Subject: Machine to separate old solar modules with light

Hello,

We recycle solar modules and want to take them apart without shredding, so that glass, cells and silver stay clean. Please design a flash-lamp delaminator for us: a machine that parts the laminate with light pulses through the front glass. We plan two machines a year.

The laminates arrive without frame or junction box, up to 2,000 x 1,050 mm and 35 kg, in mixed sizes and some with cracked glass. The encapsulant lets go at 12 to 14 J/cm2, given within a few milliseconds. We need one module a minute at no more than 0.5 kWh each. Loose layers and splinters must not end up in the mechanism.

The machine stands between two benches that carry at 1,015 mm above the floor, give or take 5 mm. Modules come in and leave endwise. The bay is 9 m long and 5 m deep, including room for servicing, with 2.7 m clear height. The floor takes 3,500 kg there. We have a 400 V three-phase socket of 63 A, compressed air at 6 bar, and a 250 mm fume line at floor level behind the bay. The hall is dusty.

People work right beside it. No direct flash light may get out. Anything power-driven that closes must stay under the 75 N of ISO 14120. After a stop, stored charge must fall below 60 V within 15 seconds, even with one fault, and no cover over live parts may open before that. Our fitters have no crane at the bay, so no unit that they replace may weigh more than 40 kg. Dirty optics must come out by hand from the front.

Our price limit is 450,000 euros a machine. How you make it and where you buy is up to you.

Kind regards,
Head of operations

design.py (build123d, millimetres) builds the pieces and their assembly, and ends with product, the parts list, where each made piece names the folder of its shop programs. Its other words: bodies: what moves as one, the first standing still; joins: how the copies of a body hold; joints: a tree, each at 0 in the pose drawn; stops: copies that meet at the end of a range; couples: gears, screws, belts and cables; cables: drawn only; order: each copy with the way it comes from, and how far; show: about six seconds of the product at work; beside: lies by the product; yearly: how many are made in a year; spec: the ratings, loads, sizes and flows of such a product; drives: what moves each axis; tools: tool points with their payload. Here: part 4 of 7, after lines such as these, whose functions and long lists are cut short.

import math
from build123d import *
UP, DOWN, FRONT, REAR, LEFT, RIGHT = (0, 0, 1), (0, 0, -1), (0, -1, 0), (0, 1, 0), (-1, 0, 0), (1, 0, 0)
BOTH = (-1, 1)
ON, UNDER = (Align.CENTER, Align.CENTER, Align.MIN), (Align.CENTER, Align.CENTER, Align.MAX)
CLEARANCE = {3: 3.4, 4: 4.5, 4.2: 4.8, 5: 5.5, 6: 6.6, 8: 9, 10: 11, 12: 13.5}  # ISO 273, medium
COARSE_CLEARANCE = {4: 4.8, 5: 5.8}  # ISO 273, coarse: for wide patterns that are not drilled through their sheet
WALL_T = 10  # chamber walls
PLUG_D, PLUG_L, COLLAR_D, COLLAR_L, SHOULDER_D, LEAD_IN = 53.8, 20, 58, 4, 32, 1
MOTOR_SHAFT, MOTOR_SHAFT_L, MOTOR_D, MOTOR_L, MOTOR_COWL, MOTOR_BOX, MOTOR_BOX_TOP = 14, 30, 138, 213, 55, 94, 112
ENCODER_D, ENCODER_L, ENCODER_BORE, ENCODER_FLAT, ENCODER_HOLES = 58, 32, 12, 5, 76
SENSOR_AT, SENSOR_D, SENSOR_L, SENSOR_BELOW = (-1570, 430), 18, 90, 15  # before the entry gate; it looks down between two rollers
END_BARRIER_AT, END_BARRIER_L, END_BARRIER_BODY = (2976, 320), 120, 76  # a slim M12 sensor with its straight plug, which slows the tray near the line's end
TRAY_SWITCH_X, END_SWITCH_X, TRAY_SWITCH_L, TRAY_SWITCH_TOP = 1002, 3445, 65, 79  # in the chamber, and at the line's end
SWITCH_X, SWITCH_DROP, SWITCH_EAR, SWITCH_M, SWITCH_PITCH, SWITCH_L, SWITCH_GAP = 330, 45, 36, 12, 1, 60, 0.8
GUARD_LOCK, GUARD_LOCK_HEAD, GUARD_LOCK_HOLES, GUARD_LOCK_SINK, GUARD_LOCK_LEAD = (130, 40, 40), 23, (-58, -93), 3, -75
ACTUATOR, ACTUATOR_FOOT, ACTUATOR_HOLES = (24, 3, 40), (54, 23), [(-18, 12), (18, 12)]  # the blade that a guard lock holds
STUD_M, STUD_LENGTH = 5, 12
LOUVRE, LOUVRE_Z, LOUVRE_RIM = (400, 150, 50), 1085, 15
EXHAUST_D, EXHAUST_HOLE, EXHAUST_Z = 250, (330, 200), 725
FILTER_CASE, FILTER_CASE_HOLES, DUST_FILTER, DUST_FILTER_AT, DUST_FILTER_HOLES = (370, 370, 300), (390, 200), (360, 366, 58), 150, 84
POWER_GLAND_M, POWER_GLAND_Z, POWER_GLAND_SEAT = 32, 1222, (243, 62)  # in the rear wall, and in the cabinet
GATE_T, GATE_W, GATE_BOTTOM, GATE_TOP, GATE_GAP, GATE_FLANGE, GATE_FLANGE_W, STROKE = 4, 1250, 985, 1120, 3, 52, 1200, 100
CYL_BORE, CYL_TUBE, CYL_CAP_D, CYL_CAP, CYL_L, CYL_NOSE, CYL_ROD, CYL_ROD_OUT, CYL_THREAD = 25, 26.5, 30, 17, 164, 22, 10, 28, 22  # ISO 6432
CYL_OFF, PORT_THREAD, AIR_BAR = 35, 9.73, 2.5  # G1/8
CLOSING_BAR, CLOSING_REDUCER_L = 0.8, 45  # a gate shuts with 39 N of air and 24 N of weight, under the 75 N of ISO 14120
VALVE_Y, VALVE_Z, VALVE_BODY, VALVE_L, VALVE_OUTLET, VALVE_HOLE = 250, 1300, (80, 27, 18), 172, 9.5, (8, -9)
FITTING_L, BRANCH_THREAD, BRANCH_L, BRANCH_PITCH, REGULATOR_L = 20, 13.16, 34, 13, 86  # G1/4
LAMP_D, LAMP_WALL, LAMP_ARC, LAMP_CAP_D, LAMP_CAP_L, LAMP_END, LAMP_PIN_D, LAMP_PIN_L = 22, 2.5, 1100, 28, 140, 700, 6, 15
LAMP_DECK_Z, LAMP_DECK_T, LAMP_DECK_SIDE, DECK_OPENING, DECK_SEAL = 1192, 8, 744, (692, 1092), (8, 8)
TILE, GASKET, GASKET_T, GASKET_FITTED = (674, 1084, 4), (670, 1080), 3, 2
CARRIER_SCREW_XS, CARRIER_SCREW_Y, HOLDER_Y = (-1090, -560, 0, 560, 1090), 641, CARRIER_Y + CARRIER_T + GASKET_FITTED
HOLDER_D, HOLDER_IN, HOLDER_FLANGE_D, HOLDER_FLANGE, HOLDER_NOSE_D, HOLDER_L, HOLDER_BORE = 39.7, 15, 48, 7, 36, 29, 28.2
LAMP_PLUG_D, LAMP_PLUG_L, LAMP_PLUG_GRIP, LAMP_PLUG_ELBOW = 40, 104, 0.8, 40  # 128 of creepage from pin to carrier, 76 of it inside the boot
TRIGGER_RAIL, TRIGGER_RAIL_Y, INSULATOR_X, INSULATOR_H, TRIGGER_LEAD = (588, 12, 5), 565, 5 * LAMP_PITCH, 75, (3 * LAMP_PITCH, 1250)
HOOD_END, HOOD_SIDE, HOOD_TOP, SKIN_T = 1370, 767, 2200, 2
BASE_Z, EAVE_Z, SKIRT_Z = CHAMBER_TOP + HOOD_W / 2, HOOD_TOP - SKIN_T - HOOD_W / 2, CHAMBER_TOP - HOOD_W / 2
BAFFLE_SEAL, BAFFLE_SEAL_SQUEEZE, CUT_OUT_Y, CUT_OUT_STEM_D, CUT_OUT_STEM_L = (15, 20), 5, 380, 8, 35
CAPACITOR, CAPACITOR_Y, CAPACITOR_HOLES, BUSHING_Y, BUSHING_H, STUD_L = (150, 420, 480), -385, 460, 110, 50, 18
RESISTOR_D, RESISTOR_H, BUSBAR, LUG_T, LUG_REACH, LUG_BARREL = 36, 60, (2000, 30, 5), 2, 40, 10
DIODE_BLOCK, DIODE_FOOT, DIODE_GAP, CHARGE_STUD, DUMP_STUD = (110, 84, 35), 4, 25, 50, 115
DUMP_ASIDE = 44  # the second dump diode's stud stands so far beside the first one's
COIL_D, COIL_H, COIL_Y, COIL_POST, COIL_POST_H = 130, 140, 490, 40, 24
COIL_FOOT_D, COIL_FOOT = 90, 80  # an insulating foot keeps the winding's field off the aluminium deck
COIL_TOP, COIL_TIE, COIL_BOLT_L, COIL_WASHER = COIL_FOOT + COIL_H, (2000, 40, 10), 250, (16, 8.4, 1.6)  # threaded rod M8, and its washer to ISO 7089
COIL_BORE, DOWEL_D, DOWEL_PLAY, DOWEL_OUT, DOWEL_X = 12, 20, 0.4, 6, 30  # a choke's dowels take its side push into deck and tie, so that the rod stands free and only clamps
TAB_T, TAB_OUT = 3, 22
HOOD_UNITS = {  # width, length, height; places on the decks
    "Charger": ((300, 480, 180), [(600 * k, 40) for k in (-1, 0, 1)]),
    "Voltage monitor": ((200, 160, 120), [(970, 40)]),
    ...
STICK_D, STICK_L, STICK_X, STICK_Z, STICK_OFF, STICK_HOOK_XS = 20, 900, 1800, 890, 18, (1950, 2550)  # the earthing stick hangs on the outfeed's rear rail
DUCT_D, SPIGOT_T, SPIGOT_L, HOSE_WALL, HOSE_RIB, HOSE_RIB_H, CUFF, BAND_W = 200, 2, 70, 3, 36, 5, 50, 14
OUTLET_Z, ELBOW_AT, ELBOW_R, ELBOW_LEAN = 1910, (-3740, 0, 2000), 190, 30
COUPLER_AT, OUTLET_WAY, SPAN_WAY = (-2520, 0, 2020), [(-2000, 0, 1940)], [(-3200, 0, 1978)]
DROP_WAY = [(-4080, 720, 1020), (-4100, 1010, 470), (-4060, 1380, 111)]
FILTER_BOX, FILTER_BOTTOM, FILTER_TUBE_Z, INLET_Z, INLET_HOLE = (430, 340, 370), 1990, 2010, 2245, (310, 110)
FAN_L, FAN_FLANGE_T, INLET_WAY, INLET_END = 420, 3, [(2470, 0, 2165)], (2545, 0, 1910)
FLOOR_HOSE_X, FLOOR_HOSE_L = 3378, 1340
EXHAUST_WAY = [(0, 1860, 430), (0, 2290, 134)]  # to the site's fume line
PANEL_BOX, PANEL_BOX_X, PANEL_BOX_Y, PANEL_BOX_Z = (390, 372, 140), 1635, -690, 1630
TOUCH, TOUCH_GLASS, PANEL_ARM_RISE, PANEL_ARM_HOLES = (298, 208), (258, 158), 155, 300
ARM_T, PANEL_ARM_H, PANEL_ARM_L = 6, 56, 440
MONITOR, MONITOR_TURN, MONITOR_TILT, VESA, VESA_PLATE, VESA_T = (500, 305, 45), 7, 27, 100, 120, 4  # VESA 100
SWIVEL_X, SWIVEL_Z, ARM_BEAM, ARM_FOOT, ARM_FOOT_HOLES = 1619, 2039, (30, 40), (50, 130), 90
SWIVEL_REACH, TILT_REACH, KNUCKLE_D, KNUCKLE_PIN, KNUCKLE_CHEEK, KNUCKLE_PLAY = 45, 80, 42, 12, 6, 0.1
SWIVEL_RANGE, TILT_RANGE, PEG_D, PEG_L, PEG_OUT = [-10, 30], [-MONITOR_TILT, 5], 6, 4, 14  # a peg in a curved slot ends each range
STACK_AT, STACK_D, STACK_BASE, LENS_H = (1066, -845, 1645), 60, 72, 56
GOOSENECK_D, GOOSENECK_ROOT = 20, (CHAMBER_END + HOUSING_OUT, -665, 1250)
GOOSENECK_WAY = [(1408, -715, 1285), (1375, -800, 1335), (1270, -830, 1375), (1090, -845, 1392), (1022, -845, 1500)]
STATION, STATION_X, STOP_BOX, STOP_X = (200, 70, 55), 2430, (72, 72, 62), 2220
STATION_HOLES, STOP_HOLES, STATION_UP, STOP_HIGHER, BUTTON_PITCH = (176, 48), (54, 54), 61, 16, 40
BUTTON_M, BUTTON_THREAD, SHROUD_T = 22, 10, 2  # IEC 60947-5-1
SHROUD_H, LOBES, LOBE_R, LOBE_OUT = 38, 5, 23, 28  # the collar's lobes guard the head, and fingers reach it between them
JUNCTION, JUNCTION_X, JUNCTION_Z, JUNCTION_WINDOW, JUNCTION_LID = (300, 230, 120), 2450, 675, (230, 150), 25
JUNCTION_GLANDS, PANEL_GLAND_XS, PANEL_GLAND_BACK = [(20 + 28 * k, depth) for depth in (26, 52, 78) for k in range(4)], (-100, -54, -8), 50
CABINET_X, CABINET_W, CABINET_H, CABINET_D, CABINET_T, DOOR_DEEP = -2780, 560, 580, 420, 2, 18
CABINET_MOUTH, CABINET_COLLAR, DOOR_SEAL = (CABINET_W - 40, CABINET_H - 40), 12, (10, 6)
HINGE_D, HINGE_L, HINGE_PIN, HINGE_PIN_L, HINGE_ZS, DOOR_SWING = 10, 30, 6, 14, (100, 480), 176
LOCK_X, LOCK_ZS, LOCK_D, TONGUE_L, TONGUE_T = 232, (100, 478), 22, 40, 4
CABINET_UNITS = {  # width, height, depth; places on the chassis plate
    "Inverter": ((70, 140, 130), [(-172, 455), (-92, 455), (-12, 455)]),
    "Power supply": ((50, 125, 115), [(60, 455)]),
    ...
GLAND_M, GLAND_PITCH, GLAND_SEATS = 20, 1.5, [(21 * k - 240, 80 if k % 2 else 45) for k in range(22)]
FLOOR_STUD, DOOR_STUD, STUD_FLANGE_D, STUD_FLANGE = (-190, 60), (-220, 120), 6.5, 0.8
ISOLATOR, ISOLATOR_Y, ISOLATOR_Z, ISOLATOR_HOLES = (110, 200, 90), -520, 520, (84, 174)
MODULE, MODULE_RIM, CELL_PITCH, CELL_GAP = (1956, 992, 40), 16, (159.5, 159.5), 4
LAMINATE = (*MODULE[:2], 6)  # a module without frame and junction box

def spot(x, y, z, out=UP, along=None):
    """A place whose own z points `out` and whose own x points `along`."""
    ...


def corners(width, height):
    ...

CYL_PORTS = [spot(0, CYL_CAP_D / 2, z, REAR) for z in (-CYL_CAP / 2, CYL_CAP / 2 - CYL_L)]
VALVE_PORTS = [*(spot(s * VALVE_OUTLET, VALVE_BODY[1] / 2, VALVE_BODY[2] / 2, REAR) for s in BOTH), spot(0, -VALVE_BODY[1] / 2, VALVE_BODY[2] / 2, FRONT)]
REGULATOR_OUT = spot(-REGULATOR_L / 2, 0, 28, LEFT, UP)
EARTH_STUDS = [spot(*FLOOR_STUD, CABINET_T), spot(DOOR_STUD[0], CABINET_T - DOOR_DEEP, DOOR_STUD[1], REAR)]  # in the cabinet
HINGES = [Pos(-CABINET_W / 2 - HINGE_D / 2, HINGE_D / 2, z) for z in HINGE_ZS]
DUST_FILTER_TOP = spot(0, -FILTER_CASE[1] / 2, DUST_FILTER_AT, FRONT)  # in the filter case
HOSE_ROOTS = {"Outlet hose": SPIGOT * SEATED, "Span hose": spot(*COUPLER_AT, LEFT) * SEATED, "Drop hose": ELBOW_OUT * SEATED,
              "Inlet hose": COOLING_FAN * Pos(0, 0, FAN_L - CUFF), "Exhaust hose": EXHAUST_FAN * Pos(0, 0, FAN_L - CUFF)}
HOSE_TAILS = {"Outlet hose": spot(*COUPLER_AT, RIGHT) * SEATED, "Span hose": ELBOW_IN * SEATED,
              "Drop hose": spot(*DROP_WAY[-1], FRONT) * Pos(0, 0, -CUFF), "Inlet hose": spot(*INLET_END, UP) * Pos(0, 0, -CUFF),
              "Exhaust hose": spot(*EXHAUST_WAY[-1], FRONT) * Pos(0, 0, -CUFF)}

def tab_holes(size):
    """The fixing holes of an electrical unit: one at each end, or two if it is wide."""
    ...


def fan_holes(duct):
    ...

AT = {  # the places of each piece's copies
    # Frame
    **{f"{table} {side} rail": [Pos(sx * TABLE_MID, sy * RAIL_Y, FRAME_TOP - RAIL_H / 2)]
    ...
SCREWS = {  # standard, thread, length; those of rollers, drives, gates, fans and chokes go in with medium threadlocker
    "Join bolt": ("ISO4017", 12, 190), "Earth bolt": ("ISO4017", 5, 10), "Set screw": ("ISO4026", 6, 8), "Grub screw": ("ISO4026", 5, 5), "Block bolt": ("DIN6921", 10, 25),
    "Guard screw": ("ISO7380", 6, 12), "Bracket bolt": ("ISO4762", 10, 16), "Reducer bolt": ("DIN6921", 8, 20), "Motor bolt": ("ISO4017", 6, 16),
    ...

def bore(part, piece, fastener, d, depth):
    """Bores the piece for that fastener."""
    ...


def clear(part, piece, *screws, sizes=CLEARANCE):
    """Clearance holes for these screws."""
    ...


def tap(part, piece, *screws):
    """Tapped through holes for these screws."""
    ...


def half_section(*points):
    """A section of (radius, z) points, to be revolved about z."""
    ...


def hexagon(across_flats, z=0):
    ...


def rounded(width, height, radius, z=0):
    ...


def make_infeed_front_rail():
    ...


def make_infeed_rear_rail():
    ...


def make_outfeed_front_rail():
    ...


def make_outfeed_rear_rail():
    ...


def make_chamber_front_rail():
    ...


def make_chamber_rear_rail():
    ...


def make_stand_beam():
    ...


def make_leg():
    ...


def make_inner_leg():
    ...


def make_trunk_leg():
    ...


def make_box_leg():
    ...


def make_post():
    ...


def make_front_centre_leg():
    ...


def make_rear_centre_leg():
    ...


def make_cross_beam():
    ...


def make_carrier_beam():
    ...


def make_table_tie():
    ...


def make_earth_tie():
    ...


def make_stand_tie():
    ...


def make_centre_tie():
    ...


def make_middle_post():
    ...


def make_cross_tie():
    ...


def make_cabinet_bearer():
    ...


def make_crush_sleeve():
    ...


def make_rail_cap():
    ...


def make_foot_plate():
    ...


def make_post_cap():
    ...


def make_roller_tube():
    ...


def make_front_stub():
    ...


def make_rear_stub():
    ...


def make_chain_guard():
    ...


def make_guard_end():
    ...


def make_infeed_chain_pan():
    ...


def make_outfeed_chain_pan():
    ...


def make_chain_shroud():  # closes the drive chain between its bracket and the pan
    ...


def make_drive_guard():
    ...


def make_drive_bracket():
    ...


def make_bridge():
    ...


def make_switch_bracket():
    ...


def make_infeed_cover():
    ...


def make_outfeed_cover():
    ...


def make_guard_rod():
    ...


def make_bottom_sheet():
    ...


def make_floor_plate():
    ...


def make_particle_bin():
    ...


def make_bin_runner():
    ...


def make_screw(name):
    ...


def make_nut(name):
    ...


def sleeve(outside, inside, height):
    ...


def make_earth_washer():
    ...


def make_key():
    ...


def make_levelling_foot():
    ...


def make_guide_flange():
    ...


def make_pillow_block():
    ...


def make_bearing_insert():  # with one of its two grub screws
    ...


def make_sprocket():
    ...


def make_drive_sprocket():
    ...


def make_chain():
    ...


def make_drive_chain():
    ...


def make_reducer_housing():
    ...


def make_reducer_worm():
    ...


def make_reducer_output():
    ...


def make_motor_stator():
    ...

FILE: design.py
def make_motor_rotor():
    with BuildPart() as rotor:
        with Locations((0, 0, MOTOR_SHAFT_L)):
            Cylinder(MOTOR_SHAFT / 2, MOTOR_SHAFT_L + MOTOR_L - 14, align=UNDER)
        with Locations((0, 0, MOTOR_SHAFT_L / 2 + 2)):  # its key
            Box(5, MOTOR_SHAFT / 2 + 2, 20, align=(Align.CENTER, Align.MIN, Align.CENTER))
        with Locations((0, 0, (MOTOR_COWL - MOTOR_L - 37) / 2)):  # cage
            Cylinder(32, 70)
        with Locations((0, 0, MOTOR_COWL / 2 - MOTOR_L)):  # fan
            Cylinder(14, 22)
            with PolarLocations(30, 7):
                Box(40, 3, 22)
    return rotor.part


def make_motor_cowl():
    with BuildPart() as cowl:
        with Locations((0, 0, -MOTOR_L)):
            Cylinder(MOTOR_D / 2, MOTOR_COWL, align=ON)
        fillet(cowl.edges().sort_by(Axis.Z)[0], 7)
        with Locations((0, 0, 3 - MOTOR_L)):
            Cylinder(0.47 * MOTOR_D, MOTOR_COWL, align=ON, mode=Mode.SUBTRACT)
        with BuildSketch(Plane.XY.offset(-MOTOR_L)):  # grille
            with PolarLocations(36, 16):
                Rectangle(36, 5)
        extrude(amount=3, mode=Mode.SUBTRACT)
    return cowl.part


def make_encoder_body():
    with BuildPart() as body:
        Cylinder(ENCODER_D / 2, ENCODER_L, align=ON)
        with BuildSketch():
            SlotCenterToCenter(ENCODER_HOLES, 14)
        extrude(amount=TAB_T)
        Cylinder(13.05, ENCODER_L - 4, align=ON, mode=Mode.SUBTRACT)
        clear(body, "Encoder body", "Encoder screw")
    return body.part


def make_encoder_hub():
    with BuildPart() as hub:
        with BuildSketch(Plane.XY.offset(0.1)):
            Circle(13)
            Circle(ENCODER_BORE / 2, mode=Mode.SUBTRACT)
            with Locations((ENCODER_FLAT + 1, 0)):
                Rectangle(2, ENCODER_BORE)
        extrude(amount=ENCODER_L - 4.2)
    return hub.part


def make_light_barrier():
    with BuildPart() as sensor:
        with Locations((0, 0, -SENSOR_BELOW)):
            Cylinder(SENSOR_D / 2, SENSOR_L - 14, align=ON)
            Cylinder(6, SENSOR_L, align=ON)  # M12 plug
    return sensor.part


def make_end_barrier():
    r, plug = SWITCH_M / 2, END_BARRIER_BODY
    with BuildPart() as sensor:
        with Locations((0, 0, -SENSOR_BELOW)):
            Cylinder(r, plug, align=ON)
            Cylinder(r - 1, END_BARRIER_L, align=ON)
        with Locations((0, 0, plug - SENSOR_BELOW)):  # the plug's ring nut
            Cylinder(r, 14, align=ON)
        chamfer(sensor.edges().sort_by(Axis.Z)[-1], 1.5)
    return sensor.part


def make_panel_switch():
    with BuildPart() as sensor:
        with Locations((0, 0, SWITCH_GAP - WALL_T)):
            Cylinder(SWITCH_M / 2, SWITCH_L, align=ON)
    return sensor.part


def make_tray_switch():
    with BuildPart() as sensor:
        Cylinder(SENSOR_D / 2, TRAY_SWITCH_L, align=UNDER)
    return sensor.part


def make_guard_lock():  # its bolt is left undrawn
    length, width, height = GUARD_LOCK
    blade, play = ACTUATOR[0] / 2 + 1, ACTUATOR[1] + 4
    with BuildPart() as lock:
        with Locations((GUARD_LOCK_HEAD - length / 2, 0, 0)):
            Box(length, width, height, align=ON)
        fillet(lock.edges().filter_by(Axis.X), 3)
        with Locations((-blade, 0, height / 2)):  # the actuator enters from any side, and lifts out of the fork
            Box(length, play, height, align=(Align.MIN, Align.CENTER, Align.CENTER), mode=Mode.SUBTRACT)
            Box(length, width, play, align=(Align.MIN, Align.CENTER, Align.CENTER), mode=Mode.SUBTRACT)
        with Locations(*((x, 0, height) for x in GUARD_LOCK_HOLES)):
            CounterBoreHole(CLEARANCE[5] / 2, 5, GUARD_LOCK_SINK)
    return lock.part


def make_lock_actuator():
    t = ACTUATOR[1]
    with BuildPart() as actuator:
        with BuildSketch():
            with Locations((0, -t / 2)):
                RectangleRounded(*ACTUATOR_FOOT, 3, align=(Align.CENTER, Align.MIN))
            with Locations(*ACTUATOR_HOLES):
                Circle(CLEARANCE[STUD_M] / 2, mode=Mode.SUBTRACT)
        extrude(amount=t)
        Box(*ACTUATOR, align=ON)
        with Locations(spot(0, 0, ACTUATOR[2] - 10, REAR)):  # for the lock's bolt
            Cylinder(5, t, mode=Mode.SUBTRACT)
    return actuator.part


# ---------------------------------------------------------------- Bought: air

def make_cylinder_body():
    with BuildPart() as body:
        Cylinder(CYL_TUBE / 2, CYL_L, align=UNDER)
        with Locations((0, 0, 0), (0, 0, CYL_CAP - CYL_L)):
            Cylinder(CYL_CAP_D / 2, CYL_CAP, align=UNDER)
        Cylinder(CYL_NOSE / 2, CYL_NOSE, align=ON)
        with Locations((0, 0, -CYL_L)):  # rear eye
            Box(16, 24, 24, align=UNDER)
        with Locations(spot(0, 0, -CYL_L - 12, RIGHT)):
            Cylinder(4, 16, mode=Mode.SUBTRACT)
        with Locations((0, 0, -CYL_CAP)):
            Cylinder(CYL_BORE / 2, CYL_L - 2 * CYL_CAP, align=UNDER, mode=Mode.SUBTRACT)
            Cylinder(CYL_ROD / 2 + 0.05, CYL_CAP + CYL_NOSE, align=ON, mode=Mode.SUBTRACT)
        with Locations(*CYL_PORTS):
            Cylinder(PORT_THREAD / 2, 7, align=UNDER, mode=Mode.SUBTRACT)
    return body.part


def make_cylinder_rod():
    with BuildPart() as rod:
        with Locations((0, 0, CYL_CAP - CYL_L)):
            Cylinder(CYL_BORE / 2 - 0.05, CYL_L - 2 * CYL_CAP - STROKE, align=ON)
            Cylinder(CYL_ROD / 2, CYL_L - CYL_CAP + CYL_ROD_OUT + CYL_THREAD, align=ON)
    return rod.part


def make_cylinder_switch():
    with BuildPart() as switch:
        Cylinder(CYL_TUBE / 2 + 1, 8)
        Box(CYL_TUBE / 2 + 9, 8, 22, align=(Align.MAX, Align.CENTER, Align.CENTER))
        Hole(CYL_TUBE / 2)
    return switch.part


def make_valve():
    with BuildPart() as valve:
        Box(*VALVE_BODY, align=ON)
        Box(VALVE_L, 22, VALVE_BODY[2], align=ON)
        with Locations((-VALVE_L / 2 + 16, 0, 0), (VALVE_L / 2 - 16, 0, 0)):  # coil plugs
            Box(18, 38, VALVE_BODY[2], align=(Align.CENTER, Align.MIN, Align.MIN))
        with Locations(*(Pos(s * 16, 0, 0) * VALVE_PORTS[2] for s in BOTH)):  # silencers
            Cylinder(5.5, 16, align=ON)
        with Locations(*VALVE_PORTS):
            Cylinder(PORT_THREAD / 2, 7, align=UNDER, mode=Mode.SUBTRACT)
        clear(valve, "Valve", "Valve screw")
    return valve.part


def make_air_fitting():
    with BuildPart() as fitting:
        Cylinder(PORT_THREAD / 2, 5, align=UNDER)
        extrude(hexagon(13), 7)
        Cylinder(6, FITTING_L, align=ON)
        Hole(3)
    return fitting.part


def make_closing_reducer():
    with BuildPart() as reducer:
        Cylinder(PORT_THREAD / 2, 5, align=UNDER)
        extrude(hexagon(14), 7)
        Cylinder(7, CLOSING_REDUCER_L, align=ON)
        Hole(3)
    return reducer.part


def make_air_regulator():
    with BuildPart() as unit:
        with Locations((0, 30, 0)):
            Box(96, 20, TAB_T, align=ON)
        Box(56, 80, 56, align=ON)
        with Locations(spot(0, 40, 28, REAR)):  # knob
            Cylinder(18, 45, align=ON)
        with Locations(spot(0, -40, 28, FRONT)):  # bowl
            Cylinder(22, 80, align=ON)
        Cylinder(20, 72, align=ON)  # gauge
        with Locations(spot(0, 0, 28, RIGHT)):  # ports
            Cylinder(10, REGULATOR_L)
        with Locations(REGULATOR_OUT):
            Cylinder(BRANCH_THREAD / 2, 10, align=UNDER, mode=Mode.SUBTRACT)
        clear(unit, "Air regulator", "Regulator screw")
    return unit.part


def make_air_branch():
    with BuildPart() as branch:
        Cylinder(BRANCH_THREAD / 2, 8, align=UNDER)
        extrude(hexagon(17), 8)
        extrude(rounded(BRANCH_PITCH + 13, 13, 6, BRANCH_L), 8 - BRANCH_L)
        with Locations((0, 0, BRANCH_L)), GridLocations(BRANCH_PITCH, 1, 2, 1):
            Hole(3, 16)
    return branch.part


def duct_fan(duct):
    r, hump = duct / 2, duct / 2 + 12
    casing = [(r, 0), (r, 70), (hump, 100), (hump, FAN_L - 100), (r, FAN_L - 70), (r, FAN_L)]
    with BuildPart() as fan:
        extrude(rounded(duct + 20, duct + 20, 10), FAN_FLANGE_T)
        revolve(half_section((0, 0), *casing, (0, FAN_L)), Axis.Z)
        with Locations((hump, 0, FAN_L / 2)):  # terminal box
            Box(70, 70, 100)
        revolve(half_section((0, 0), *((x - 2, z) for x, z in casing), (0, FAN_L)), Axis.Z, mode=Mode.SUBTRACT)
        with Locations((0, 0, FAN_L / 2)):  # motor and blades
            Cylinder(45, 120)
            with PolarLocations(hump / 2, 5), Locations(Rot(30, 0, 0)):
                Box(hump - 2, 3, 50)
        with Locations(*fan_holes(duct)):
            Hole(CLEARANCE[6] / 2)
    return fan.part


def make_cooling_fan():
    return duct_fan(DUCT_D)


def make_exhaust_fan():
    return duct_fan(EXHAUST_D)


def make_filter_case():  # the air spreads over the whole cassette before it, and gathers behind it
    (width, height, depth), seat = FILTER_CASE, DUST_FILTER[2] + 1
    with BuildPart() as case:
        Box(width, height, depth, align=ON)
        Box(FILTER_CASE_HOLES[0] + 20, FILTER_CASE_HOLES[1] + 40, TAB_T, align=ON)
        extrude(rounded(width - 4, height - 4, 2, TAB_T), depth - TAB_T - 12, mode=Mode.SUBTRACT)
        with Locations((0, 0, DUST_FILTER_AT)):  # the cassette's guide frame
            Box(width, height, DUST_FILTER_HOLES + 16)
            Box(width - 30, height - 30, DUST_FILTER_HOLES + 16, mode=Mode.SUBTRACT)
        with Locations(DUST_FILTER_TOP):
            Box(DUST_FILTER[0] + 1, seat, DUST_FILTER[1] + 1, align=UNDER, mode=Mode.SUBTRACT)
        extrude(rounded(*EXHAUST_HOLE, 10), TAB_T, mode=Mode.SUBTRACT)
        with Locations((0, 0, depth)):
            Hole(EXHAUST_D / 2 - 2, 12)
        clear(case, "Filter case", "Filter case screw")
        tap(case, "Filter case", "Fan screw", "Filter screw")
    return case.part


def make_dust_filter():  # drops into its case, and closes it with its own lid
    width, height, depth = DUST_FILTER
    with BuildPart() as cassette:
        Box(width, depth, height, align=UNDER)
        Box(FILTER_CASE[0], DUST_FILTER_HOLES + 16, TAB_T, align=ON)
        with Locations((0, 0, -FILTER_CASE[1] / 2)), GridLocations(20, 1, 17, 1):  # pleats
            Box(14, depth, height - 30, mode=Mode.SUBTRACT)
        clear(cassette, "Dust filter", "Filter screw")
    return cassette.part


def make_louvre():  # its black chevrons pass air and no light
    (width, height, depth), pitch, gap, crest = LOUVRE, 15, 12, 18
    with BuildPart() as louvre:
        Box(*LOUVRE, align=ON)
        with BuildSketch(Plane.YZ):
            with Locations((-(gap + crest) / 2, 0)), GridLocations(pitch, 1, 7, 1):
                Polygon((0, 0), (gap, 0), (gap + crest, depth / 2), (gap, depth), (0, depth), (crest, depth / 2), align=None)
        extrude(amount=width / 2 - LOUVRE_RIM, both=True, mode=Mode.SUBTRACT)
        tap(louvre, "Louvre", "Louvre screw")
    return louvre.part


def make_filter_box():
    length, width, height = FILTER_BOX
    corner, outlet = (Align.MIN, Align.CENTER, Align.MIN), spot(length, 0, INLET_Z - FILTER_BOTTOM, RIGHT)
    with BuildPart() as box:
        Box(length, width, height, align=corner)
        with Locations((2, 0, 2)):
            Box(length - 14, width - 4, height - 4, align=corner, mode=Mode.SUBTRACT)
        with Locations((length / 2, 0, 0)):  # the filter's frame
            Box(25, width, height, align=ON)
        with Locations((length / 2, 0, height / 2)), Locations(*((0, 20 * k, 0) for k in range(-7, 8))):
            Box(25, 14, height - 30, mode=Mode.SUBTRACT)
        Box(TAB_T, width + 60, HOOD_TOP - FILTER_BOTTOM, align=corner)
        with Locations(spot(0, 0, (FILTER_TUBE_Z + EAVE_Z) / 2 - FILTER_BOTTOM, RIGHT)):
            Box(*INLET_HOLE, 2 * TAB_T, mode=Mode.SUBTRACT)
        with Locations(outlet):
            Cylinder(DUCT_D / 2 - 2, 13, align=UNDER, mode=Mode.SUBTRACT)
        clear(box, "Filter box", "Filter box screw")
        tap(box, "Filter box", "Fan screw")
    return box.part


def spiral_hose(piece, way, duct=DUCT_D):
    """A ribbed hose from its root through the points of `way` to its tail, with a plain cuff at each end."""
    root, tail = (Plane(AT[piece][0].inverse() * end) for end in (HOSE_ROOTS[piece], HOSE_TAILS[piece]))
    points = [root.origin + root.z_dir * CUFF, *(Vector(p) - AT[piece][0].position for p in way), tail.origin + tail.z_dir * CUFF]
    line = Edge.make_spline(points, [root.z_dir, -tail.z_dir], scale=False)
    steps = 2 * round(line.length / HOSE_RIB)
    planes = [root]
    for at, ahead in (*((line @ (k / steps), line % (k / steps)) for k in range(steps + 1)), (tail.origin, -tail.z_dir)):
        planes.append(Plane(at, planes[-1].x_dir - ahead * ahead.dot(planes[-1].x_dir), ahead))
    ribs = [0, *(HOSE_RIB_H * (k % 2) for k in range(steps + 1)), 0]
    with BuildPart() as hose:
        loft([Face(Wire.make_circle(duct / 2 + HOSE_WALL + rib, plane)) for plane, rib in zip(planes, ribs)], ruled=True)
        loft([Face(Wire.make_circle(duct / 2, plane)) for plane in (planes[0], *planes[1:-1:2], planes[-1])], ruled=True, mode=Mode.SUBTRACT)
    return hose.part


def make_outlet_hose():
    return spiral_hose("Outlet hose", OUTLET_WAY)


def make_span_hose():
    return spiral_hose("Span hose", SPAN_WAY)


def make_drop_hose():
    return spiral_hose("Drop hose", DROP_WAY[:-1])


def make_inlet_hose():
    return spiral_hose("Inlet hose", INLET_WAY)


def make_exhaust_hose():
    return spiral_hose("Exhaust hose", EXHAUST_WAY[:-1], EXHAUST_D)


def make_floor_hose():
    steps, r = 2 * round(FLOOR_HOSE_L / HOSE_RIB), EXHAUST_D / 2
    with BuildPart() as hose:
        revolve(half_section((r, 0), *((r + HOSE_WALL + HOSE_RIB_H * (k % 2), FLOOR_HOSE_L * k / steps) for k in range(steps + 1)), (r, FLOOR_HOSE_L)), Axis.Z)
    return hose.part


def make_duct_elbow():
    with BuildPart() as elbow:
        with BuildSketch(Plane.YZ) as section:
            Circle(DUCT_D / 2)
            Circle(DUCT_D / 2 - 1, mode=Mode.SUBTRACT)
        revolve(axis=Axis((0, 0, -ELBOW_R), FRONT), revolution_arc=90)
        with Locations(spot(0, 0, 0, RIGHT), spot(-ELBOW_R, 0, -ELBOW_R, DOWN)):
            add(sleeve(DUCT_D, DUCT_D - 2, SPIGOT_L))
            with Locations((0, 0, 8)):  # the bead that the hose stops at
                add(sleeve(DUCT_D + 10, DUCT_D - 1, SPIGOT_L - CUFF - 8))
    return elbow.part


def make_duct_coupler():
    r, bead = DUCT_D / 2, SPIGOT_L - CUFF
    with BuildPart() as coupler:
        revolve(half_section((r - 1, -SPIGOT_L), (r, -SPIGOT_L), (r, -bead), (r + 5, -bead), (r + 5, bead), (r, bead), (r, SPIGOT_L), (r - 1, SPIGOT_L)), Axis.Z)
    return coupler.part


def make_hose_clip(duct):
    r = duct / 2 + HOSE_WALL
    with BuildPart() as clip:
        Cylinder(r + 0.8, BAND_W)
        with Locations((r + 5, 0, 0)):  # worm screw
            Box(12, 30, BAND_W)
        Hole(r)
    return clip.part


# ---------------------------------------------------------------- Bought: lamps and pulse supply

def make_quartz_tile():
    with BuildPart() as tile:
        extrude(rounded(TILE[0], TILE[1], 5), TILE[2])
    return tile.part


def make_lamp_tube():
    with BuildPart() as envelope:
        Cylinder(LAMP_D / 2, 2 * (LAMP_END - LAMP_CAP_L))
        Hole(LAMP_D / 2 - LAMP_WALL)
    return envelope.part


def make_lamp_end():  # insulator, electrode and pin; the trigger wire and its band are left undrawn
    tip = LAMP_ARC / 2 - LAMP_END
    with BuildPart() as end:
        Cylinder(LAMP_CAP_D / 2, LAMP_CAP_L, align=UNDER)
        chamfer(end.edges().sort_by(Axis.Z)[-1], LEAD_IN)
        revolve(half_section((0, tip), (3, tip), (6, tip + 4), (6, 0), (0, 0)), Axis.Z)
        Cylinder(LAMP_PIN_D / 2, LAMP_PIN_L, align=ON)
    return end.part


def make_lamp_plug():  # a sprung socket in a silicone boot, pushed on by hand
    boot = LAMP_END - HOLDER_Y - HOLDER_L
    with BuildPart() as plug:
        Cylinder(LAMP_PLUG_D / 2, LAMP_PLUG_L, align=ON)
        with Locations(spot(0, 0, boot, RIGHT)):  # the lead leaves upward
            Cylinder(8, LAMP_PLUG_ELBOW, align=ON)
        Cylinder((LAMP_CAP_D - LAMP_PLUG_GRIP) / 2, boot, align=ON, mode=Mode.SUBTRACT)
        Cylinder(LAMP_PIN_D / 2, boot + LAMP_PIN_L + 2, align=ON, mode=Mode.SUBTRACT)
    return plug.part


def make_rail_insulator():
    with BuildPart() as pillar:
        Cylinder(7, INSULATOR_H, align=ON)
        with Locations(*((0, 0, INSULATOR_H * k / 5) for k in range(5))):  # sheds
            Cylinder(10, 6, align=ON)
        Cylinder(STUD_M / 2, LAMP_DECK_T, align=UNDER)
        tap(pillar, "Rail insulator", "Trigger rail screw")
    return pillar.part


def make_lug():
    with BuildPart() as lug:
        with BuildSketch():
            SlotCenterPoint((LUG_REACH / 4, 0), (0, 0), 16)
        extrude(amount=LUG_T)
        Hole(4.2)
        with Locations(spot(LUG_REACH, 0, LUG_BARREL / 2 + 0.5, RIGHT)):
            Cylinder(LUG_BARREL / 2, 18, align=UNDER)
            Cylinder(LUG_BARREL / 2 - 1.5, 12, align=UNDER, mode=Mode.SUBTRACT)
    return lug.part


def make_capacitor():
    width, length, height = CAPACITOR
    with BuildPart() as can:
        extrude(rounded(width, length, 8), height)
        Box(60, CAPACITOR_HOLES + 28, TAB_T, align=ON)
        with Locations(*((0, s * BUSHING_Y, height) for s in BOTH)):
            Cylinder(17, BUSHING_H, align=ON)
            Cylinder(4, BUSHING_H + STUD_L, align=ON)
            with Locations((0, 0, 12), (0, 0, 30)):
                Cylinder(26, 8)
        clear(can, "Capacitor", "Capacitor bolt")
    return can.part


def make_diode_block():  # the second dump diode has a foot of its own on that of the other two; both are drawn as one
    with BuildPart() as block:
        with BuildSketch():
            SlotCenterPoint((-DIODE_GAP / 2, 0), (0, 0), 24)
            Circle(4.2, mode=Mode.SUBTRACT)
        extrude(amount=2 * DIODE_FOOT)
        with Locations((-DIODE_GAP, DUMP_ASIDE / 2, 0)):
            Box(*DIODE_BLOCK, align=(Align.MAX, Align.CENTER, Align.MIN))
        with Locations((-CHARGE_STUD, 0, DIODE_BLOCK[2]), (-DUMP_STUD, 0, DIODE_BLOCK[2]), (-DUMP_STUD, DUMP_ASIDE, DIODE_BLOCK[2])):
            Cylinder(4, STUD_L, align=ON)
    return block.part


def make_charging_resistor():
    with BuildPart() as resistor:
        Cylinder(RESISTOR_D / 2, RESISTOR_H, align=ON)
        Cylinder(4, RESISTOR_H + STUD_L, align=ON)
        Cylinder(4, STUD_L + 2, align=ON, mode=Mode.SUBTRACT)
    return resistor.part


def make_pulse_coil():
    with BuildPart() as coil:
        Cylinder(COIL_FOOT_D / 2, COIL_FOOT, align=ON)
        with Locations((0, 0, COIL_FOOT)):
            Cylinder(COIL_D / 2, COIL_H, align=ON)
        fillet(coil.edges().sort_by(Axis.Z)[-1], 6)
        with Locations(*((0, s * COIL_POST, COIL_TOP) for s in BOTH)):
            Cylinder(12, COIL_POST_H, align=ON)
        with Locations(*((s * DOWEL_X, 0, z) for s in BOTH for z in (-DOWEL_OUT, COIL_TOP))):
            Cylinder((DOWEL_D - DOWEL_PLAY) / 2, DOWEL_OUT, align=ON)
        Hole(COIL_BORE / 2)
    return coil.part


def make_earthing_stick():
    with BuildPart() as stick:
        Cylinder(STICK_D / 2, STICK_L, align=ON)
        with Locations((0, 0, STICK_L - 120)):  # hand guard
            Cylinder(STICK_OFF - 2, 6)
        Cylinder(4, 60, align=UNDER)  # brass hook
        with Locations(spot(0, 0, -56, RIGHT)):
            Cylinder(4, 35, align=ON)
    return stick.part


def make_stick_hook():
    r = STICK_D / 2
    with BuildPart() as hook:
        with BuildSketch(Plane.YZ):
            Polygon((-r - TAB_T, 0), (STICK_D + r, 0), (STICK_D + r, TAB_T), (0, TAB_T), (0, STICK_OFF + r + TAB_T), (-r - TAB_T, STICK_OFF + r + TAB_T), align=None)
            with Locations((0, STICK_OFF)):
                Circle(r, mode=Mode.SUBTRACT)
        extrude(amount=r, both=True)
        clear(hook, "Stick hook", "Hook screw")
    return hook.part


def electrical_unit(size, screw):  # one form for all, and those sold for a DIN rail are screwed down
    """A cased unit with fixing tabs, vents, a recessed face and a row of terminals at its -y end."""
    width, length, height = size
    with BuildPart() as unit:
        extrude(rounded(width, length, 3), height)
        Box(width - 8, length + 2 * TAB_OUT, TAB_T, align=ON)
        extrude(rounded(width - 12, length / 2, 2, height), -1.5, mode=Mode.SUBTRACT)
        with Locations((0, length / 2, height / 2)), GridLocations(width / 6, 1, 5, 1):
            Box(3, 4, height / 2, mode=Mode.SUBTRACT)
        with Locations((0, 8 - length / 2, height)), GridLocations(9, 1, int(width / 9) - 1, 1):
            Cylinder(2.5, 4, align=UNDER, mode=Mode.SUBTRACT)
        with Locations(*tab_holes(size)):
            Cylinder(CLEARANCE[SCREWS[screw][1]] / 2, TAB_T, align=UNDER, mode=Mode.SUBTRACT)
    return unit.part


def make_hood_unit(name):
    return electrical_unit(HOOD_UNITS[name][0], "Supply screw")


def make_thermal_cut_out():  # its stem stands in the outgoing air, clear of the cooler baffle
    size = HOOD_UNITS["Thermal cut-out"][0]
    with BuildPart() as cut_out:
        add(electrical_unit(size, "Supply screw"))
        Cylinder(CUT_OUT_STEM_D / 2, size[2] + CUT_OUT_STEM_L, align=ON)
    return cut_out.part


def make_cabinet_unit(name):
    return electrical_unit(CABINET_UNITS[name][0], "Unit screw")


# ---------------------------------------------------------------- Bought: controls

def make_panel_housing():
    width, height, depth = PANEL_BOX
    with BuildPart() as housing:
        extrude(rounded(width, height, 8), depth)
        extrude(rounded(width - 6, height - 6, 5, 16), depth - 19, mode=Mode.SUBTRACT)
        extrude(rounded(TOUCH[0] - 16, TOUCH[1] - 16, 3, depth), -3, mode=Mode.SUBTRACT)
        with Locations(*((x, y, depth) for x, y in corners(width - 44, height - 44))):  # lid screws
            Cylinder(6, 1.5, align=UNDER, mode=Mode.SUBTRACT)
        with Locations(*((-width / 2, s * 145, depth - 22) for s in BOTH)):  # lid hinges
            Box(12, 36, 24)
        with Locations(*(spot(x, -height / 2, depth - PANEL_GLAND_BACK, FRONT) for x in PANEL_GLAND_XS)):  # glands
            Cylinder(13, 12, align=ON)
            Cylinder(4.5, 24, mode=Mode.SUBTRACT)
        tap(housing, "Panel housing", "Panel screw")
    return housing.part


def make_touch_panel():
    with BuildPart() as panel:
        extrude(rounded(*TOUCH, 4, PANEL_BOX[2]), 6)
        extrude(rounded(TOUCH[0] - 17, TOUCH[1] - 17, 3, PANEL_BOX[2]), -55)
        extrude(rounded(TOUCH_GLASS[0] + 3, TOUCH_GLASS[1] + 3, 1, PANEL_BOX[2] + 6), -2, mode=Mode.SUBTRACT)
    return panel.part


def make_touch_glass():
    with BuildPart() as glass:
        extrude(rounded(*TOUCH_GLASS, 1, PANEL_BOX[2] + 4), 1.5)
    return glass.part


def knuckle_eye(face, angle, span):
    """Bores a knuckle for its pin, and cuts the slot in which the peg, drawn at that angle, runs through its span."""
    with Locations(face):
        Cylinder((KNUCKLE_PIN + KNUCKLE_PLAY) / 2, KNUCKLE_D, align=UNDER, mode=Mode.SUBTRACT)
    with BuildSketch(face) as track:
        with BuildLine(mode=Mode.PRIVATE):
            way = CenterArc((0, 0), PEG_OUT, angle + span[0], span[1] - span[0])
        SlotArc(way, PEG_D + KNUCKLE_PLAY)
    extrude(track.sketch, -PEG_L - 1, mode=Mode.SUBTRACT)


def knuckle_fork(middle, width, reach):
    """Two cheeks round an eye of that width, which reach out along -x, with their pin and peg."""
    inside = (width + KNUCKLE_PLAY) / 2
    with BuildSketch(middle.offset(inside), middle.offset(-inside - KNUCKLE_CHEEK)) as cheeks:
        Circle(KNUCKLE_D / 2)
        Rectangle(reach, KNUCKLE_D, align=(Align.MAX, Align.CENTER))
    extrude(cheeks.sketch, KNUCKLE_CHEEK)
    with Locations(middle):
        Cylinder(KNUCKLE_PIN / 2, 2 * (inside + KNUCKLE_CHEEK + 2))
        with Locations((PEG_OUT, 0, inside)):
            Cylinder(PEG_D / 2, PEG_L, align=UNDER)


def make_monitor_arm():
    width, height = ARM_BEAM
    with BuildPart() as arm:
        with BuildSketch(Plane.YZ.offset(HOOD_END - SWIVEL_X)):
            RectangleRounded(*ARM_FOOT, 8)
        extrude(amount=ARM_T)
        with BuildSketch(Plane.YZ):
            RectangleRounded(width, height - 2, 5)
        extrude(amount=HOOD_END + ARM_T - SWIVEL_X)
        Cylinder(KNUCKLE_D / 2, height)
        knuckle_eye(Plane.XY.offset(height / 2), 90 + MONITOR_TURN, SWIVEL_RANGE)
        clear(arm, "Monitor arm", "Arm screw")
    return arm.part


def make_monitor_swivel():
    height, web = ARM_BEAM[1], SWIVEL_REACH - KNUCKLE_D / 2 - 2
    with BuildPart() as swivel:
        knuckle_fork(Plane((0, 0, 0), REAR, UP), height, SWIVEL_REACH)
        with Locations((0, -SWIVEL_REACH, 0)):
            Box(KNUCKLE_D, web, height + KNUCKLE_CHEEK, align=(Align.CENTER, Align.MIN, Align.CENTER))
            Cylinder(KNUCKLE_D / 2, KNUCKLE_D, rotation=(0, 90, 0))
        knuckle_eye(Plane((KNUCKLE_D / 2, -SWIVEL_REACH, 0), REAR, RIGHT), MONITOR_TILT, TILT_RANGE)
    return swivel.part


def make_monitor_head():
    with BuildPart() as head:
        extrude(rounded(VESA_PLATE, VESA_PLATE, 10, TILT_REACH), -VESA_T)
        knuckle_fork(Plane((0, 0, 0), DOWN, RIGHT), KNUCKLE_D, TILT_REACH - VESA_T)
        clear(head, "Monitor head", "Monitor screw")
    return head.part


def make_monitor_case():
    width, height, depth = MONITOR
    with BuildPart() as case:
        extrude(rounded(width - 140, height - 90, 20), depth - 16)
        extrude(rounded(width, height, 5, depth), -16)
        extrude(rounded(width - 20, height - 24, 1, depth), -3, mode=Mode.SUBTRACT)
        with Locations((0, -height / 2, depth - 8)):  # its joystick switch
            Box(20, 22, 14)
        tap(case, "Monitor case", "Monitor screw")
    return case.part


def make_monitor_screen():
    with BuildPart() as screen:
        extrude(rounded(MONITOR[0] - 23, MONITOR[1] - 27, 1, MONITOR[2] - 3), 2)
    return screen.part

def gooseneck_line():
    points = [Vector(GOOSENECK_ROOT) + Vector(12, 0, 0), *GOOSENECK_WAY, Vector(STACK_AT) - Vector(0, 0, 12)]
    return Edge.make_spline([Vector(p) - Vector(GOOSENECK_ROOT) for p in points], [RIGHT, UP], scale=False)


def make_gooseneck():
    with BuildPart() as neck:
        with BuildSketch(Plane.YZ.offset(12)):
            Circle(GOOSENECK_D / 2)
            Circle(5.5, mode=Mode.SUBTRACT)
        sweep(path=gooseneck_line())
        with Locations(spot(0, 0, 0, LEFT), Pos(Vector(STACK_AT) - Vector(GOOSENECK_ROOT))):  # threaded ends
            add(sleeve(16, 10, 14))
            with Locations((0, 0, -12)):
                add(sleeve(GOOSENECK_D + 4, 10, 12))
    return neck.part


def make_stack_light_base():
    r = STACK_D / 2
    with BuildPart() as base:
        revolve(half_section((8, 0), (15, 0), (15, 30), (r, 50), (r, STACK_BASE), (0, STACK_BASE), (0, 40), (8, 40)), Axis.Z)
    return base.part


def make_lens():
    with BuildPart() as lens:
        Cylinder(STACK_D / 2, LENS_H, align=ON)
        chamfer(lens.edges().filter_by(GeomType.CIRCLE), 1)
    return lens.part


def make_stack_light_cap():
    with BuildPart() as cap:
        Cylinder(STACK_D / 2, 8, align=ON)
        fillet(cap.edges().sort_by(Axis.Z)[-1], 3)
    return cap.part


def station_box(size, holes):
    with BuildPart() as box:
        extrude(rounded(size[0], size[1], 8), size[2])
        with Locations(*((x, y, size[2]) for x, y in corners(*holes))):
            CounterBoreHole(CLEARANCE[4] / 2, 4.5, size[2] - 5)
    return box.part


def make_button_station():
    with BuildPart() as station:
        add(station_box(STATION, STATION_HOLES))
        with Locations((0, 0, STATION[2])), GridLocations(BUTTON_PITCH, 1, 4, 1):
            Cylinder(15, 4, align=ON)
            Cylinder(11.25, 8, mode=Mode.SUBTRACT)
        with Locations(*(spot(s * STATION[0] / 2, 0, 22, (s, 0, 0)) for s in BOTH)):  # glands
            Cylinder(10, 14, align=ON)
    return station.part


def make_button():
    with BuildPart() as button:
        Cylinder(11, 8)
    return button.part


def make_stop_box():
    with BuildPart() as box:
        add(station_box(STOP_BOX, STOP_HOLES))
        with Locations((0, 0, STOP_BOX[2])):
            Hole(BUTTON_M / 2, BUTTON_THREAD)
        with Locations(spot(0, -STOP_BOX[1] / 2, 16, FRONT)):  # gland
            Cylinder(10, 10, align=ON)
    return box.part


def make_stop_collar():
    hole, tip = (BUTTON_M + 0.5) / 2, LOBE_OUT + LOBE_R
    with BuildPart() as collar:
        revolve(half_section((hole, 0), (28, 0), (29, 12), (tip + 4, SHROUD_H), (tip, SHROUD_H), (26, 13), (25, SHROUD_T), (hole, SHROUD_T)), Axis.Z)
        with BuildSketch() as outline:
            Circle(LOBE_OUT)
            with PolarLocations(LOBE_OUT, LOBES, 90):
                Circle(LOBE_R)
            fillet(outline.vertices().group_by(SortBy.DISTANCE)[0], 8)
        extrude(amount=SHROUD_H, mode=Mode.INTERSECT)
    return collar.part


def make_stop_head():
    with BuildPart() as head:
        revolve(half_section((0, 0), (14, 0), (14, 20), (20, 20), (20, 33), (13, 39), (0, 39)), Axis.Z)
        Cylinder(BUTTON_M / 2, BUTTON_THREAD, align=UNDER)
    return head.part


def make_junction_box():
    width, height, depth = JUNCTION
    with BuildPart() as box:
        extrude(rounded(width, height, 8), depth)
        extrude(rounded(width - 44, height - 44, 5, 6), depth - 12, mode=Mode.SUBTRACT)
        extrude(rounded(*JUNCTION_WINDOW, 3, depth), -6, mode=Mode.SUBTRACT)
        with BuildSketch(Plane.XY.offset(depth - JUNCTION_LID)):  # the lid's seam
            RectangleRounded(width + 2, height + 2, 9)
            RectangleRounded(width - 3, height - 3, 6.5, mode=Mode.SUBTRACT)
        extrude(amount=1.5, mode=Mode.SUBTRACT)
        with Locations(*((x, y, depth) for x, y in corners(width - 28, height - 28))):  # lid screws
            Cylinder(6, 4, align=UNDER, mode=Mode.SUBTRACT)
        with Locations((0, 0, 6)), GridLocations(24, 1, 10, 1):  # input and output modules
            Box(22, 100, 70, align=ON)
        with Locations(*(spot(x, -height / 2, z, FRONT) for x, z in JUNCTION_GLANDS)):  # glands
            Cylinder(11, 20, align=ON)
            Cylinder(5, 46, mode=Mode.SUBTRACT)
        tap(box, "Junction box", "Junction screw")
    return box.part


def make_junction_window():
    with BuildPart() as window:
        extrude(rounded(*JUNCTION_WINDOW, 3, JUNCTION[2] - 1), -3)
    return window.part


def make_cabinet_case():
    t, front = CABINET_T, Plane((0, 0, CABINET_H / 2), RIGHT, FRONT)
    with BuildPart() as case:
        with BuildSketch(front):
            RectangleRounded(CABINET_W, CABINET_H, 2 * t)
        extrude(amount=-CABINET_D)
        with BuildSketch(front.offset(-t)):
            RectangleRounded(CABINET_W - 2 * t, CABINET_H - 2 * t, t)
        extrude(amount=2 * t - CABINET_D, mode=Mode.SUBTRACT)
        with BuildSketch(front):  # the collar that the door's seal closes on
            RectangleRounded(CABINET_MOUTH[0] + 2 * t, CABINET_MOUTH[1] + 2 * t, 8 + t)
        extrude(amount=CABINET_COLLAR)
        with BuildSketch(front.offset(-t)):
            RectangleRounded(*CABINET_MOUTH, 8)
        extrude(amount=CABINET_COLLAR + t, mode=Mode.SUBTRACT)
        with Locations(*HINGES):
            Cylinder(HINGE_D / 2, HINGE_L, align=UNDER)
            Cylinder(HINGE_PIN / 2, HINGE_PIN_L, align=ON)
            with Locations((HINGE_D / 2 + 1, 0, 0)):
                Box(4, 24, HINGE_L, align=(Align.MAX, Align.MIN, Align.MAX))
        with Locations(EARTH_STUDS[0]):
            earth_stud()
        bore(case, "Cabinet case", "Cabinet gland", GLAND_M + 0.5, t)
        bore(case, "Cabinet case", "Power gland", POWER_GLAND_M + 0.5, t)
        bore(case, "Cabinet case", "Mains inlet", 25, t)
        clear(case, "Cabinet case", "Inlet screw", "Cabinet screw")
        clear(case, "Cabinet case", "Chassis screw", sizes=COARSE_CLEARANCE)
    return case.part


def earth_stud():
    Cylinder(STUD_M / 2, STUD_LENGTH, align=ON)
    Cylinder(STUD_FLANGE_D / 2, STUD_FLANGE, align=ON)


def make_cabinet_door():
    t, face = CABINET_T, Plane((0, -DOOR_DEEP, CABINET_H / 2), RIGHT, REAR)
    with BuildPart() as door:
        with BuildSketch(face):
            RectangleRounded(CABINET_W, CABINET_H, 2 * t)
        extrude(amount=DOOR_DEEP)
        fillet(door.faces().sort_by(Axis.Y)[0].edges(), 1.5 * t)
        with BuildSketch(face.offset(t)):
            RectangleRounded(CABINET_W - 2 * t, CABINET_H - 2 * t, t)
        extrude(amount=DOOR_DEEP, mode=Mode.SUBTRACT)
        with Locations(*HINGES):
            Cylinder(HINGE_D / 2, HINGE_L, align=ON)
            with Locations((HINGE_D / 2, 0, 0)):
                Box(3, DOOR_DEEP, HINGE_L, align=(Align.MAX, Align.MAX, Align.MIN))
            Cylinder(HINGE_PIN / 2 + 0.05, HINGE_PIN_L + 2, align=ON, mode=Mode.SUBTRACT)
        with Locations(EARTH_STUDS[1]):
            earth_stud()
        bore(door, "Cabinet door", "Lock body", LOCK_D + 0.5, t)
    return door.part


def make_door_seal():  # the case's collar squeezes it by a third
    (width, height), (wide, thick) = (side + CABINET_T for side in CABINET_MOUTH), DOOR_SEAL
    with BuildPart() as seal:
        with BuildSketch(Plane((0, CABINET_T - DOOR_DEEP, CABINET_H / 2), RIGHT, REAR)):
            RectangleRounded(width + wide, height + wide, 14)
            RectangleRounded(width - wide, height - wide, 14 - wide, mode=Mode.SUBTRACT)
        extrude(amount=thick)
    return seal.part


def make_mains_inlet():
    width, height, depth = ISOLATOR
    with BuildPart() as inlet:
        extrude(rounded(width, height, 8), depth)
        with Locations((0, 45, depth)):  # the isolator's handle
            Cylinder(30, 8, align=ON)
            Box(14, 60, 28, align=ON)
        with Locations(spot(0, -height / 2, depth / 2, FRONT)):  # IEC 60309, 63 A, five poles
            add(sleeve(78, 69.5, 67))
            with PolarLocations(18, 5):
                Cylinder(4, 58, align=ON)
        Cylinder(12, 30, align=ON, mode=Mode.SUBTRACT)
        tap(inlet, "Mains inlet", "Inlet screw")
    return inlet.part


def make_lock_body():
    with BuildPart() as body:
        extrude(rounded(34, 40, 5), 5)
        Cylinder(LOCK_D / 2, DOOR_DEEP, align=UNDER)
        Hole(7.05)
        with BuildSketch(Plane.XY.offset(1)):  # the plug's lug stops at both ends of a quarter turn
            Circle(12.5)
            with Locations((-1.5, -1.5)):
                Rectangle(20, 20, align=Align.MIN, mode=Mode.INTERSECT)
            Circle(9.1)
        extrude(amount=4, mode=Mode.SUBTRACT)
    return body.part


def make_lock_plug():
    with BuildPart() as plug:
        Cylinder(7, DOOR_DEEP + CABINET_T, align=UNDER)
        Cylinder(7, 1, align=ON)
        with Locations((0, 0, 1)):
            Cylinder(9, 3, align=ON)
            Box(12, 3, 3, align=(Align.MIN, Align.CENTER, Align.MIN))
        with Locations((0, 0, -DOOR_DEEP - CABINET_T)):  # square for the tongue
            Box(7, 7, TONGUE_T - 0.2, align=UNDER)
            Cylinder(2.5, 22, mode=Mode.SUBTRACT)
        with Locations((0, 0, 4)):  # for the key
            Box(3, 10, 4, align=UNDER, mode=Mode.SUBTRACT)
    return plug.part


def make_lock_tongue():
    with BuildPart() as tongue:
        with BuildSketch():
            SlotCenterPoint(((TONGUE_L - 9) / 2, 0), (0, 0), 18)
            Rectangle(7, 7, mode=Mode.SUBTRACT)
        extrude(amount=TONGUE_T)
    return tongue.part


# ---------------------------------------------------------------- Workpieces

def make_module_frame():
    length, width, depth = MODULE
    with BuildPart() as frame:
        Box(length, width, depth, align=(Align.CENTER, Align.MIN, Align.MIN))
        with Locations((0, width / 2, 0)):
            Box(length - 2 * MODULE_RIM, width - 2 * MODULE_RIM, depth - 6, align=ON, mode=Mode.SUBTRACT)
        with Locations((0, width / 2, depth)):
            Box(length - 2 * MODULE_RIM, width - 2 * MODULE_RIM, 2, align=UNDER, mode=Mode.SUBTRACT)
    return frame.part


def make_cells():
    with BuildPart() as cells:
        with Locations((0, MODULE[1] / 2, MODULE[2] - 2)), GridLocations(*CELL_PITCH, 12, 6):
            Box(CELL_PITCH[0] - CELL_GAP, CELL_PITCH[1] - CELL_GAP, 1, align=ON)
    return cells.part


def make_laminate():
    with BuildPart() as laminate:
        Box(*LAMINATE, align=ON)
    return laminate.part


# ---------------------------------------------------------------- Assembly

def placed(shape, piece):
    return [place * shape for place in AT[piece]]


if __name__ == "__main__":
    assembly = Compound(children=[
        *placed(make_infeed_front_rail(), "Infeed front rail"),  # Infeed front rail
        *placed(make_infeed_rear_rail(), "Infeed rear rail"),  # Infeed rear rail
        *placed(make_outfeed_front_rail(), "Outfeed front rail"),  # Outfeed front rail
        *placed(make_outfeed_rear_rail(), "Outfeed rear rail"),  # Outfeed rear rail
        *placed(make_chamber_front_rail(), "Chamber front rail"),  # Chamber front rail
        *placed(make_chamber_rear_rail(), "Chamber rear rail"),  # Chamber rear rail
        *placed(make_stand_beam(), "Stand beam"),  # Stand beam
        *placed(make_rail_cap(), "Rail cap"),  # Rail cap
        *placed(make_leg(), "Leg"),  # Leg
        *placed(make_inner_leg(), "Inner leg"),  # Inner leg
        *placed(make_trunk_leg(), "Trunk leg"),  # Trunk leg
        *placed(make_box_leg(), "Box leg"),  # Box leg
        *placed(make_post(), "Post"),  # Post
        *placed(make_front_centre_leg(), "Front centre leg"),  # Front centre leg
        *placed(make_rear_centre_leg(), "Rear centre leg"),  # Rear centre leg
        *placed(make_cross_beam(), "Cross beam"),  # Cross beam
        *placed(make_carrier_beam(), "Carrier beam"),  # Carrier beam
        *placed(make_table_tie(), "Table tie"),  # Table tie
        *placed(make_earth_tie(), "Earth tie"),  # Earth tie
        *placed(make_stand_tie(), "Stand tie"),  # Stand tie
        *placed(make_centre_tie(), "Centre tie"),  # Centre tie
        *placed(make_middle_post(), "Middle post"),  # Middle post
        *placed(make_cross_tie(), "Cross tie"),  # Cross tie
        *placed(make_cabinet_bearer(), "Cabinet bearer"),  # Cabinet bearer
        *placed(make_foot_plate(), "Foot plate"),  # Foot plate
        *placed(make_post_cap(), "Post cap"),  # Post cap
        *placed(make_levelling_foot(), "Levelling foot"),  # Levelling foot
        *placed(make_nut("Foot nut"), "Foot nut"),  # Foot nut
        *placed(make_crush_sleeve(), "Crush sleeve"),  # Crush sleeve
        *placed(make_screw("Join bolt"), "Join bolt"),  # Join bolt
        *placed(make_nut("Join nut"), "Join nut"),  # Join nut
        *placed(make_earth_washer(), "Earth washer"),  # Earth washer
        *placed(make_screw("Earth bolt"), "Earth bolt"),  # Earth bolt
        *placed(make_roller_tube(), "Roller tube"),  # Roller tube
        *placed(make_guide_flange(), "Guide flange"),  # Guide flange
        *placed(make_front_stub(), "Front stub"),  # Front stub
        *placed(make_rear_stub(), "Rear stub"),  # Rear stub
        *placed(make_sprocket(), "Sprocket"),  # Sprocket
        *placed(make_key(), "Key"),  # Key
        *placed(make_screw("Set screw"), "Set screw"),  # Set screw
        *placed(make_pillow_block(), "Pillow block"),  # Pillow block
        *placed(make_bearing_insert(), "Bearing insert"),  # Bearing insert
        *placed(make_screw("Grub screw"), "Grub screw"),  # Grub screw
        *placed(make_screw("Block bolt"), "Block bolt"),  # Block bolt
        *placed(make_chain(), "Chain"),  # Chain
        *placed(make_chain_guard(), "Chain guard"),  # Chain guard
        *placed(make_guard_end(), "Guard end"),  # Guard end
        *placed(make_screw("Guard screw"), "Guard screw"),  # Guard screw
        *placed(make_infeed_chain_pan(), "Infeed chain pan"),  # Infeed chain pan
        *placed(make_outfeed_chain_pan(), "Outfeed chain pan"),  # Outfeed chain pan
        *placed(make_chain_shroud(), "Chain shroud"),  # Chain shroud
        *placed(make_screw("Shroud screw"), "Shroud screw"),  # Shroud screw
        *placed(make_drive_bracket(), "Drive bracket"),  # Drive bracket
        *placed(make_screw("Bracket bolt"), "Bracket bolt"),  # Bracket bolt
        *placed(make_reducer_housing(), "Reducer housing"),  # Reducer housing
        *placed(make_reducer_worm(), "Reducer worm"),  # Reducer worm
        *placed(make_reducer_output(), "Reducer output"),  # Reducer output
        *placed(make_screw("Reducer bolt"), "Reducer bolt"),  # Reducer bolt
        *placed(make_motor_stator(), "Motor stator"),  # Motor stator
        *placed(make_motor_rotor(), "Motor rotor"),  # Motor rotor
        *placed(make_motor_cowl(), "Motor cowl"),  # Motor cowl
        *placed(make_screw("Motor bolt"), "Motor bolt"),  # Motor bolt
        *placed(make_encoder_body(), "Encoder body"),  # Encoder body
        *placed(make_encoder_hub(), "Encoder hub"),  # Encoder hub
        *placed(make_screw("Encoder screw"), "Encoder screw"),  # Encoder screw
        *placed(make_drive_sprocket(), "Drive sprocket"),  # Drive sprocket
        *placed(make_drive_chain(), "Drive chain"),  # Drive chain
        *placed(make_drive_guard(), "Drive guard"),  # Drive guard
        *placed(make_screw("Drive guard screw"), "Drive guard screw"),  # Drive guard screw
        *placed(make_bridge(), "Bridge"),  # Bridge
        *placed(make_screw("Bridge screw"), "Bridge screw"),  # Bridge screw
        *placed(make_infeed_cover(), "Infeed cover"),  # Infeed cover
        *placed(make_outfeed_cover(), "Outfeed cover"),  # Outfeed cover
        *placed(make_screw("Cover screw"), "Cover screw"),  # Cover screw
        *placed(make_light_barrier(), "Light barrier"),  # Light barrier
        *placed(make_nut("Barrier nut"), "Barrier nut"),  # Barrier nut
        *placed(make_end_barrier(), "End barrier"),  # End barrier
        *placed(make_nut("End barrier nut"), "End barrier nut"),  # End barrier nut
        *placed(make_switch_bracket(), "Switch bracket"),  # Switch bracket
        *placed(make_tray_switch(), "Tray switch"),  # Tray switch
        *placed(make_nut("Tray switch nut"), "Tray switch nut"),  # Tray switch nut
        *placed(make_screw("Switch bracket screw"), "Switch bracket screw"),  # Switch bracket screw
        *placed(make_guard_rod(), "Guard rod"),  # Guard rod
        *placed(make_screw("Rod stud"), "Rod stud"),  # Rod stud
        *placed(make_bottom_sheet(), "Bottom sheet"),  # Bottom sheet
        *placed(make_bin_runner(), "Bin runner"),  # Bin runner
        *placed(make_screw("Bottom screw"), "Bottom screw"),  # Bottom screw
        *placed(make_floor_plate(), "Floor plate"),  # Floor plate
        *placed(make_screw("Floor screw"), "Floor screw"),  # Floor screw
        *placed(make_particle_bin(), "Particle bin"),  # Particle bin
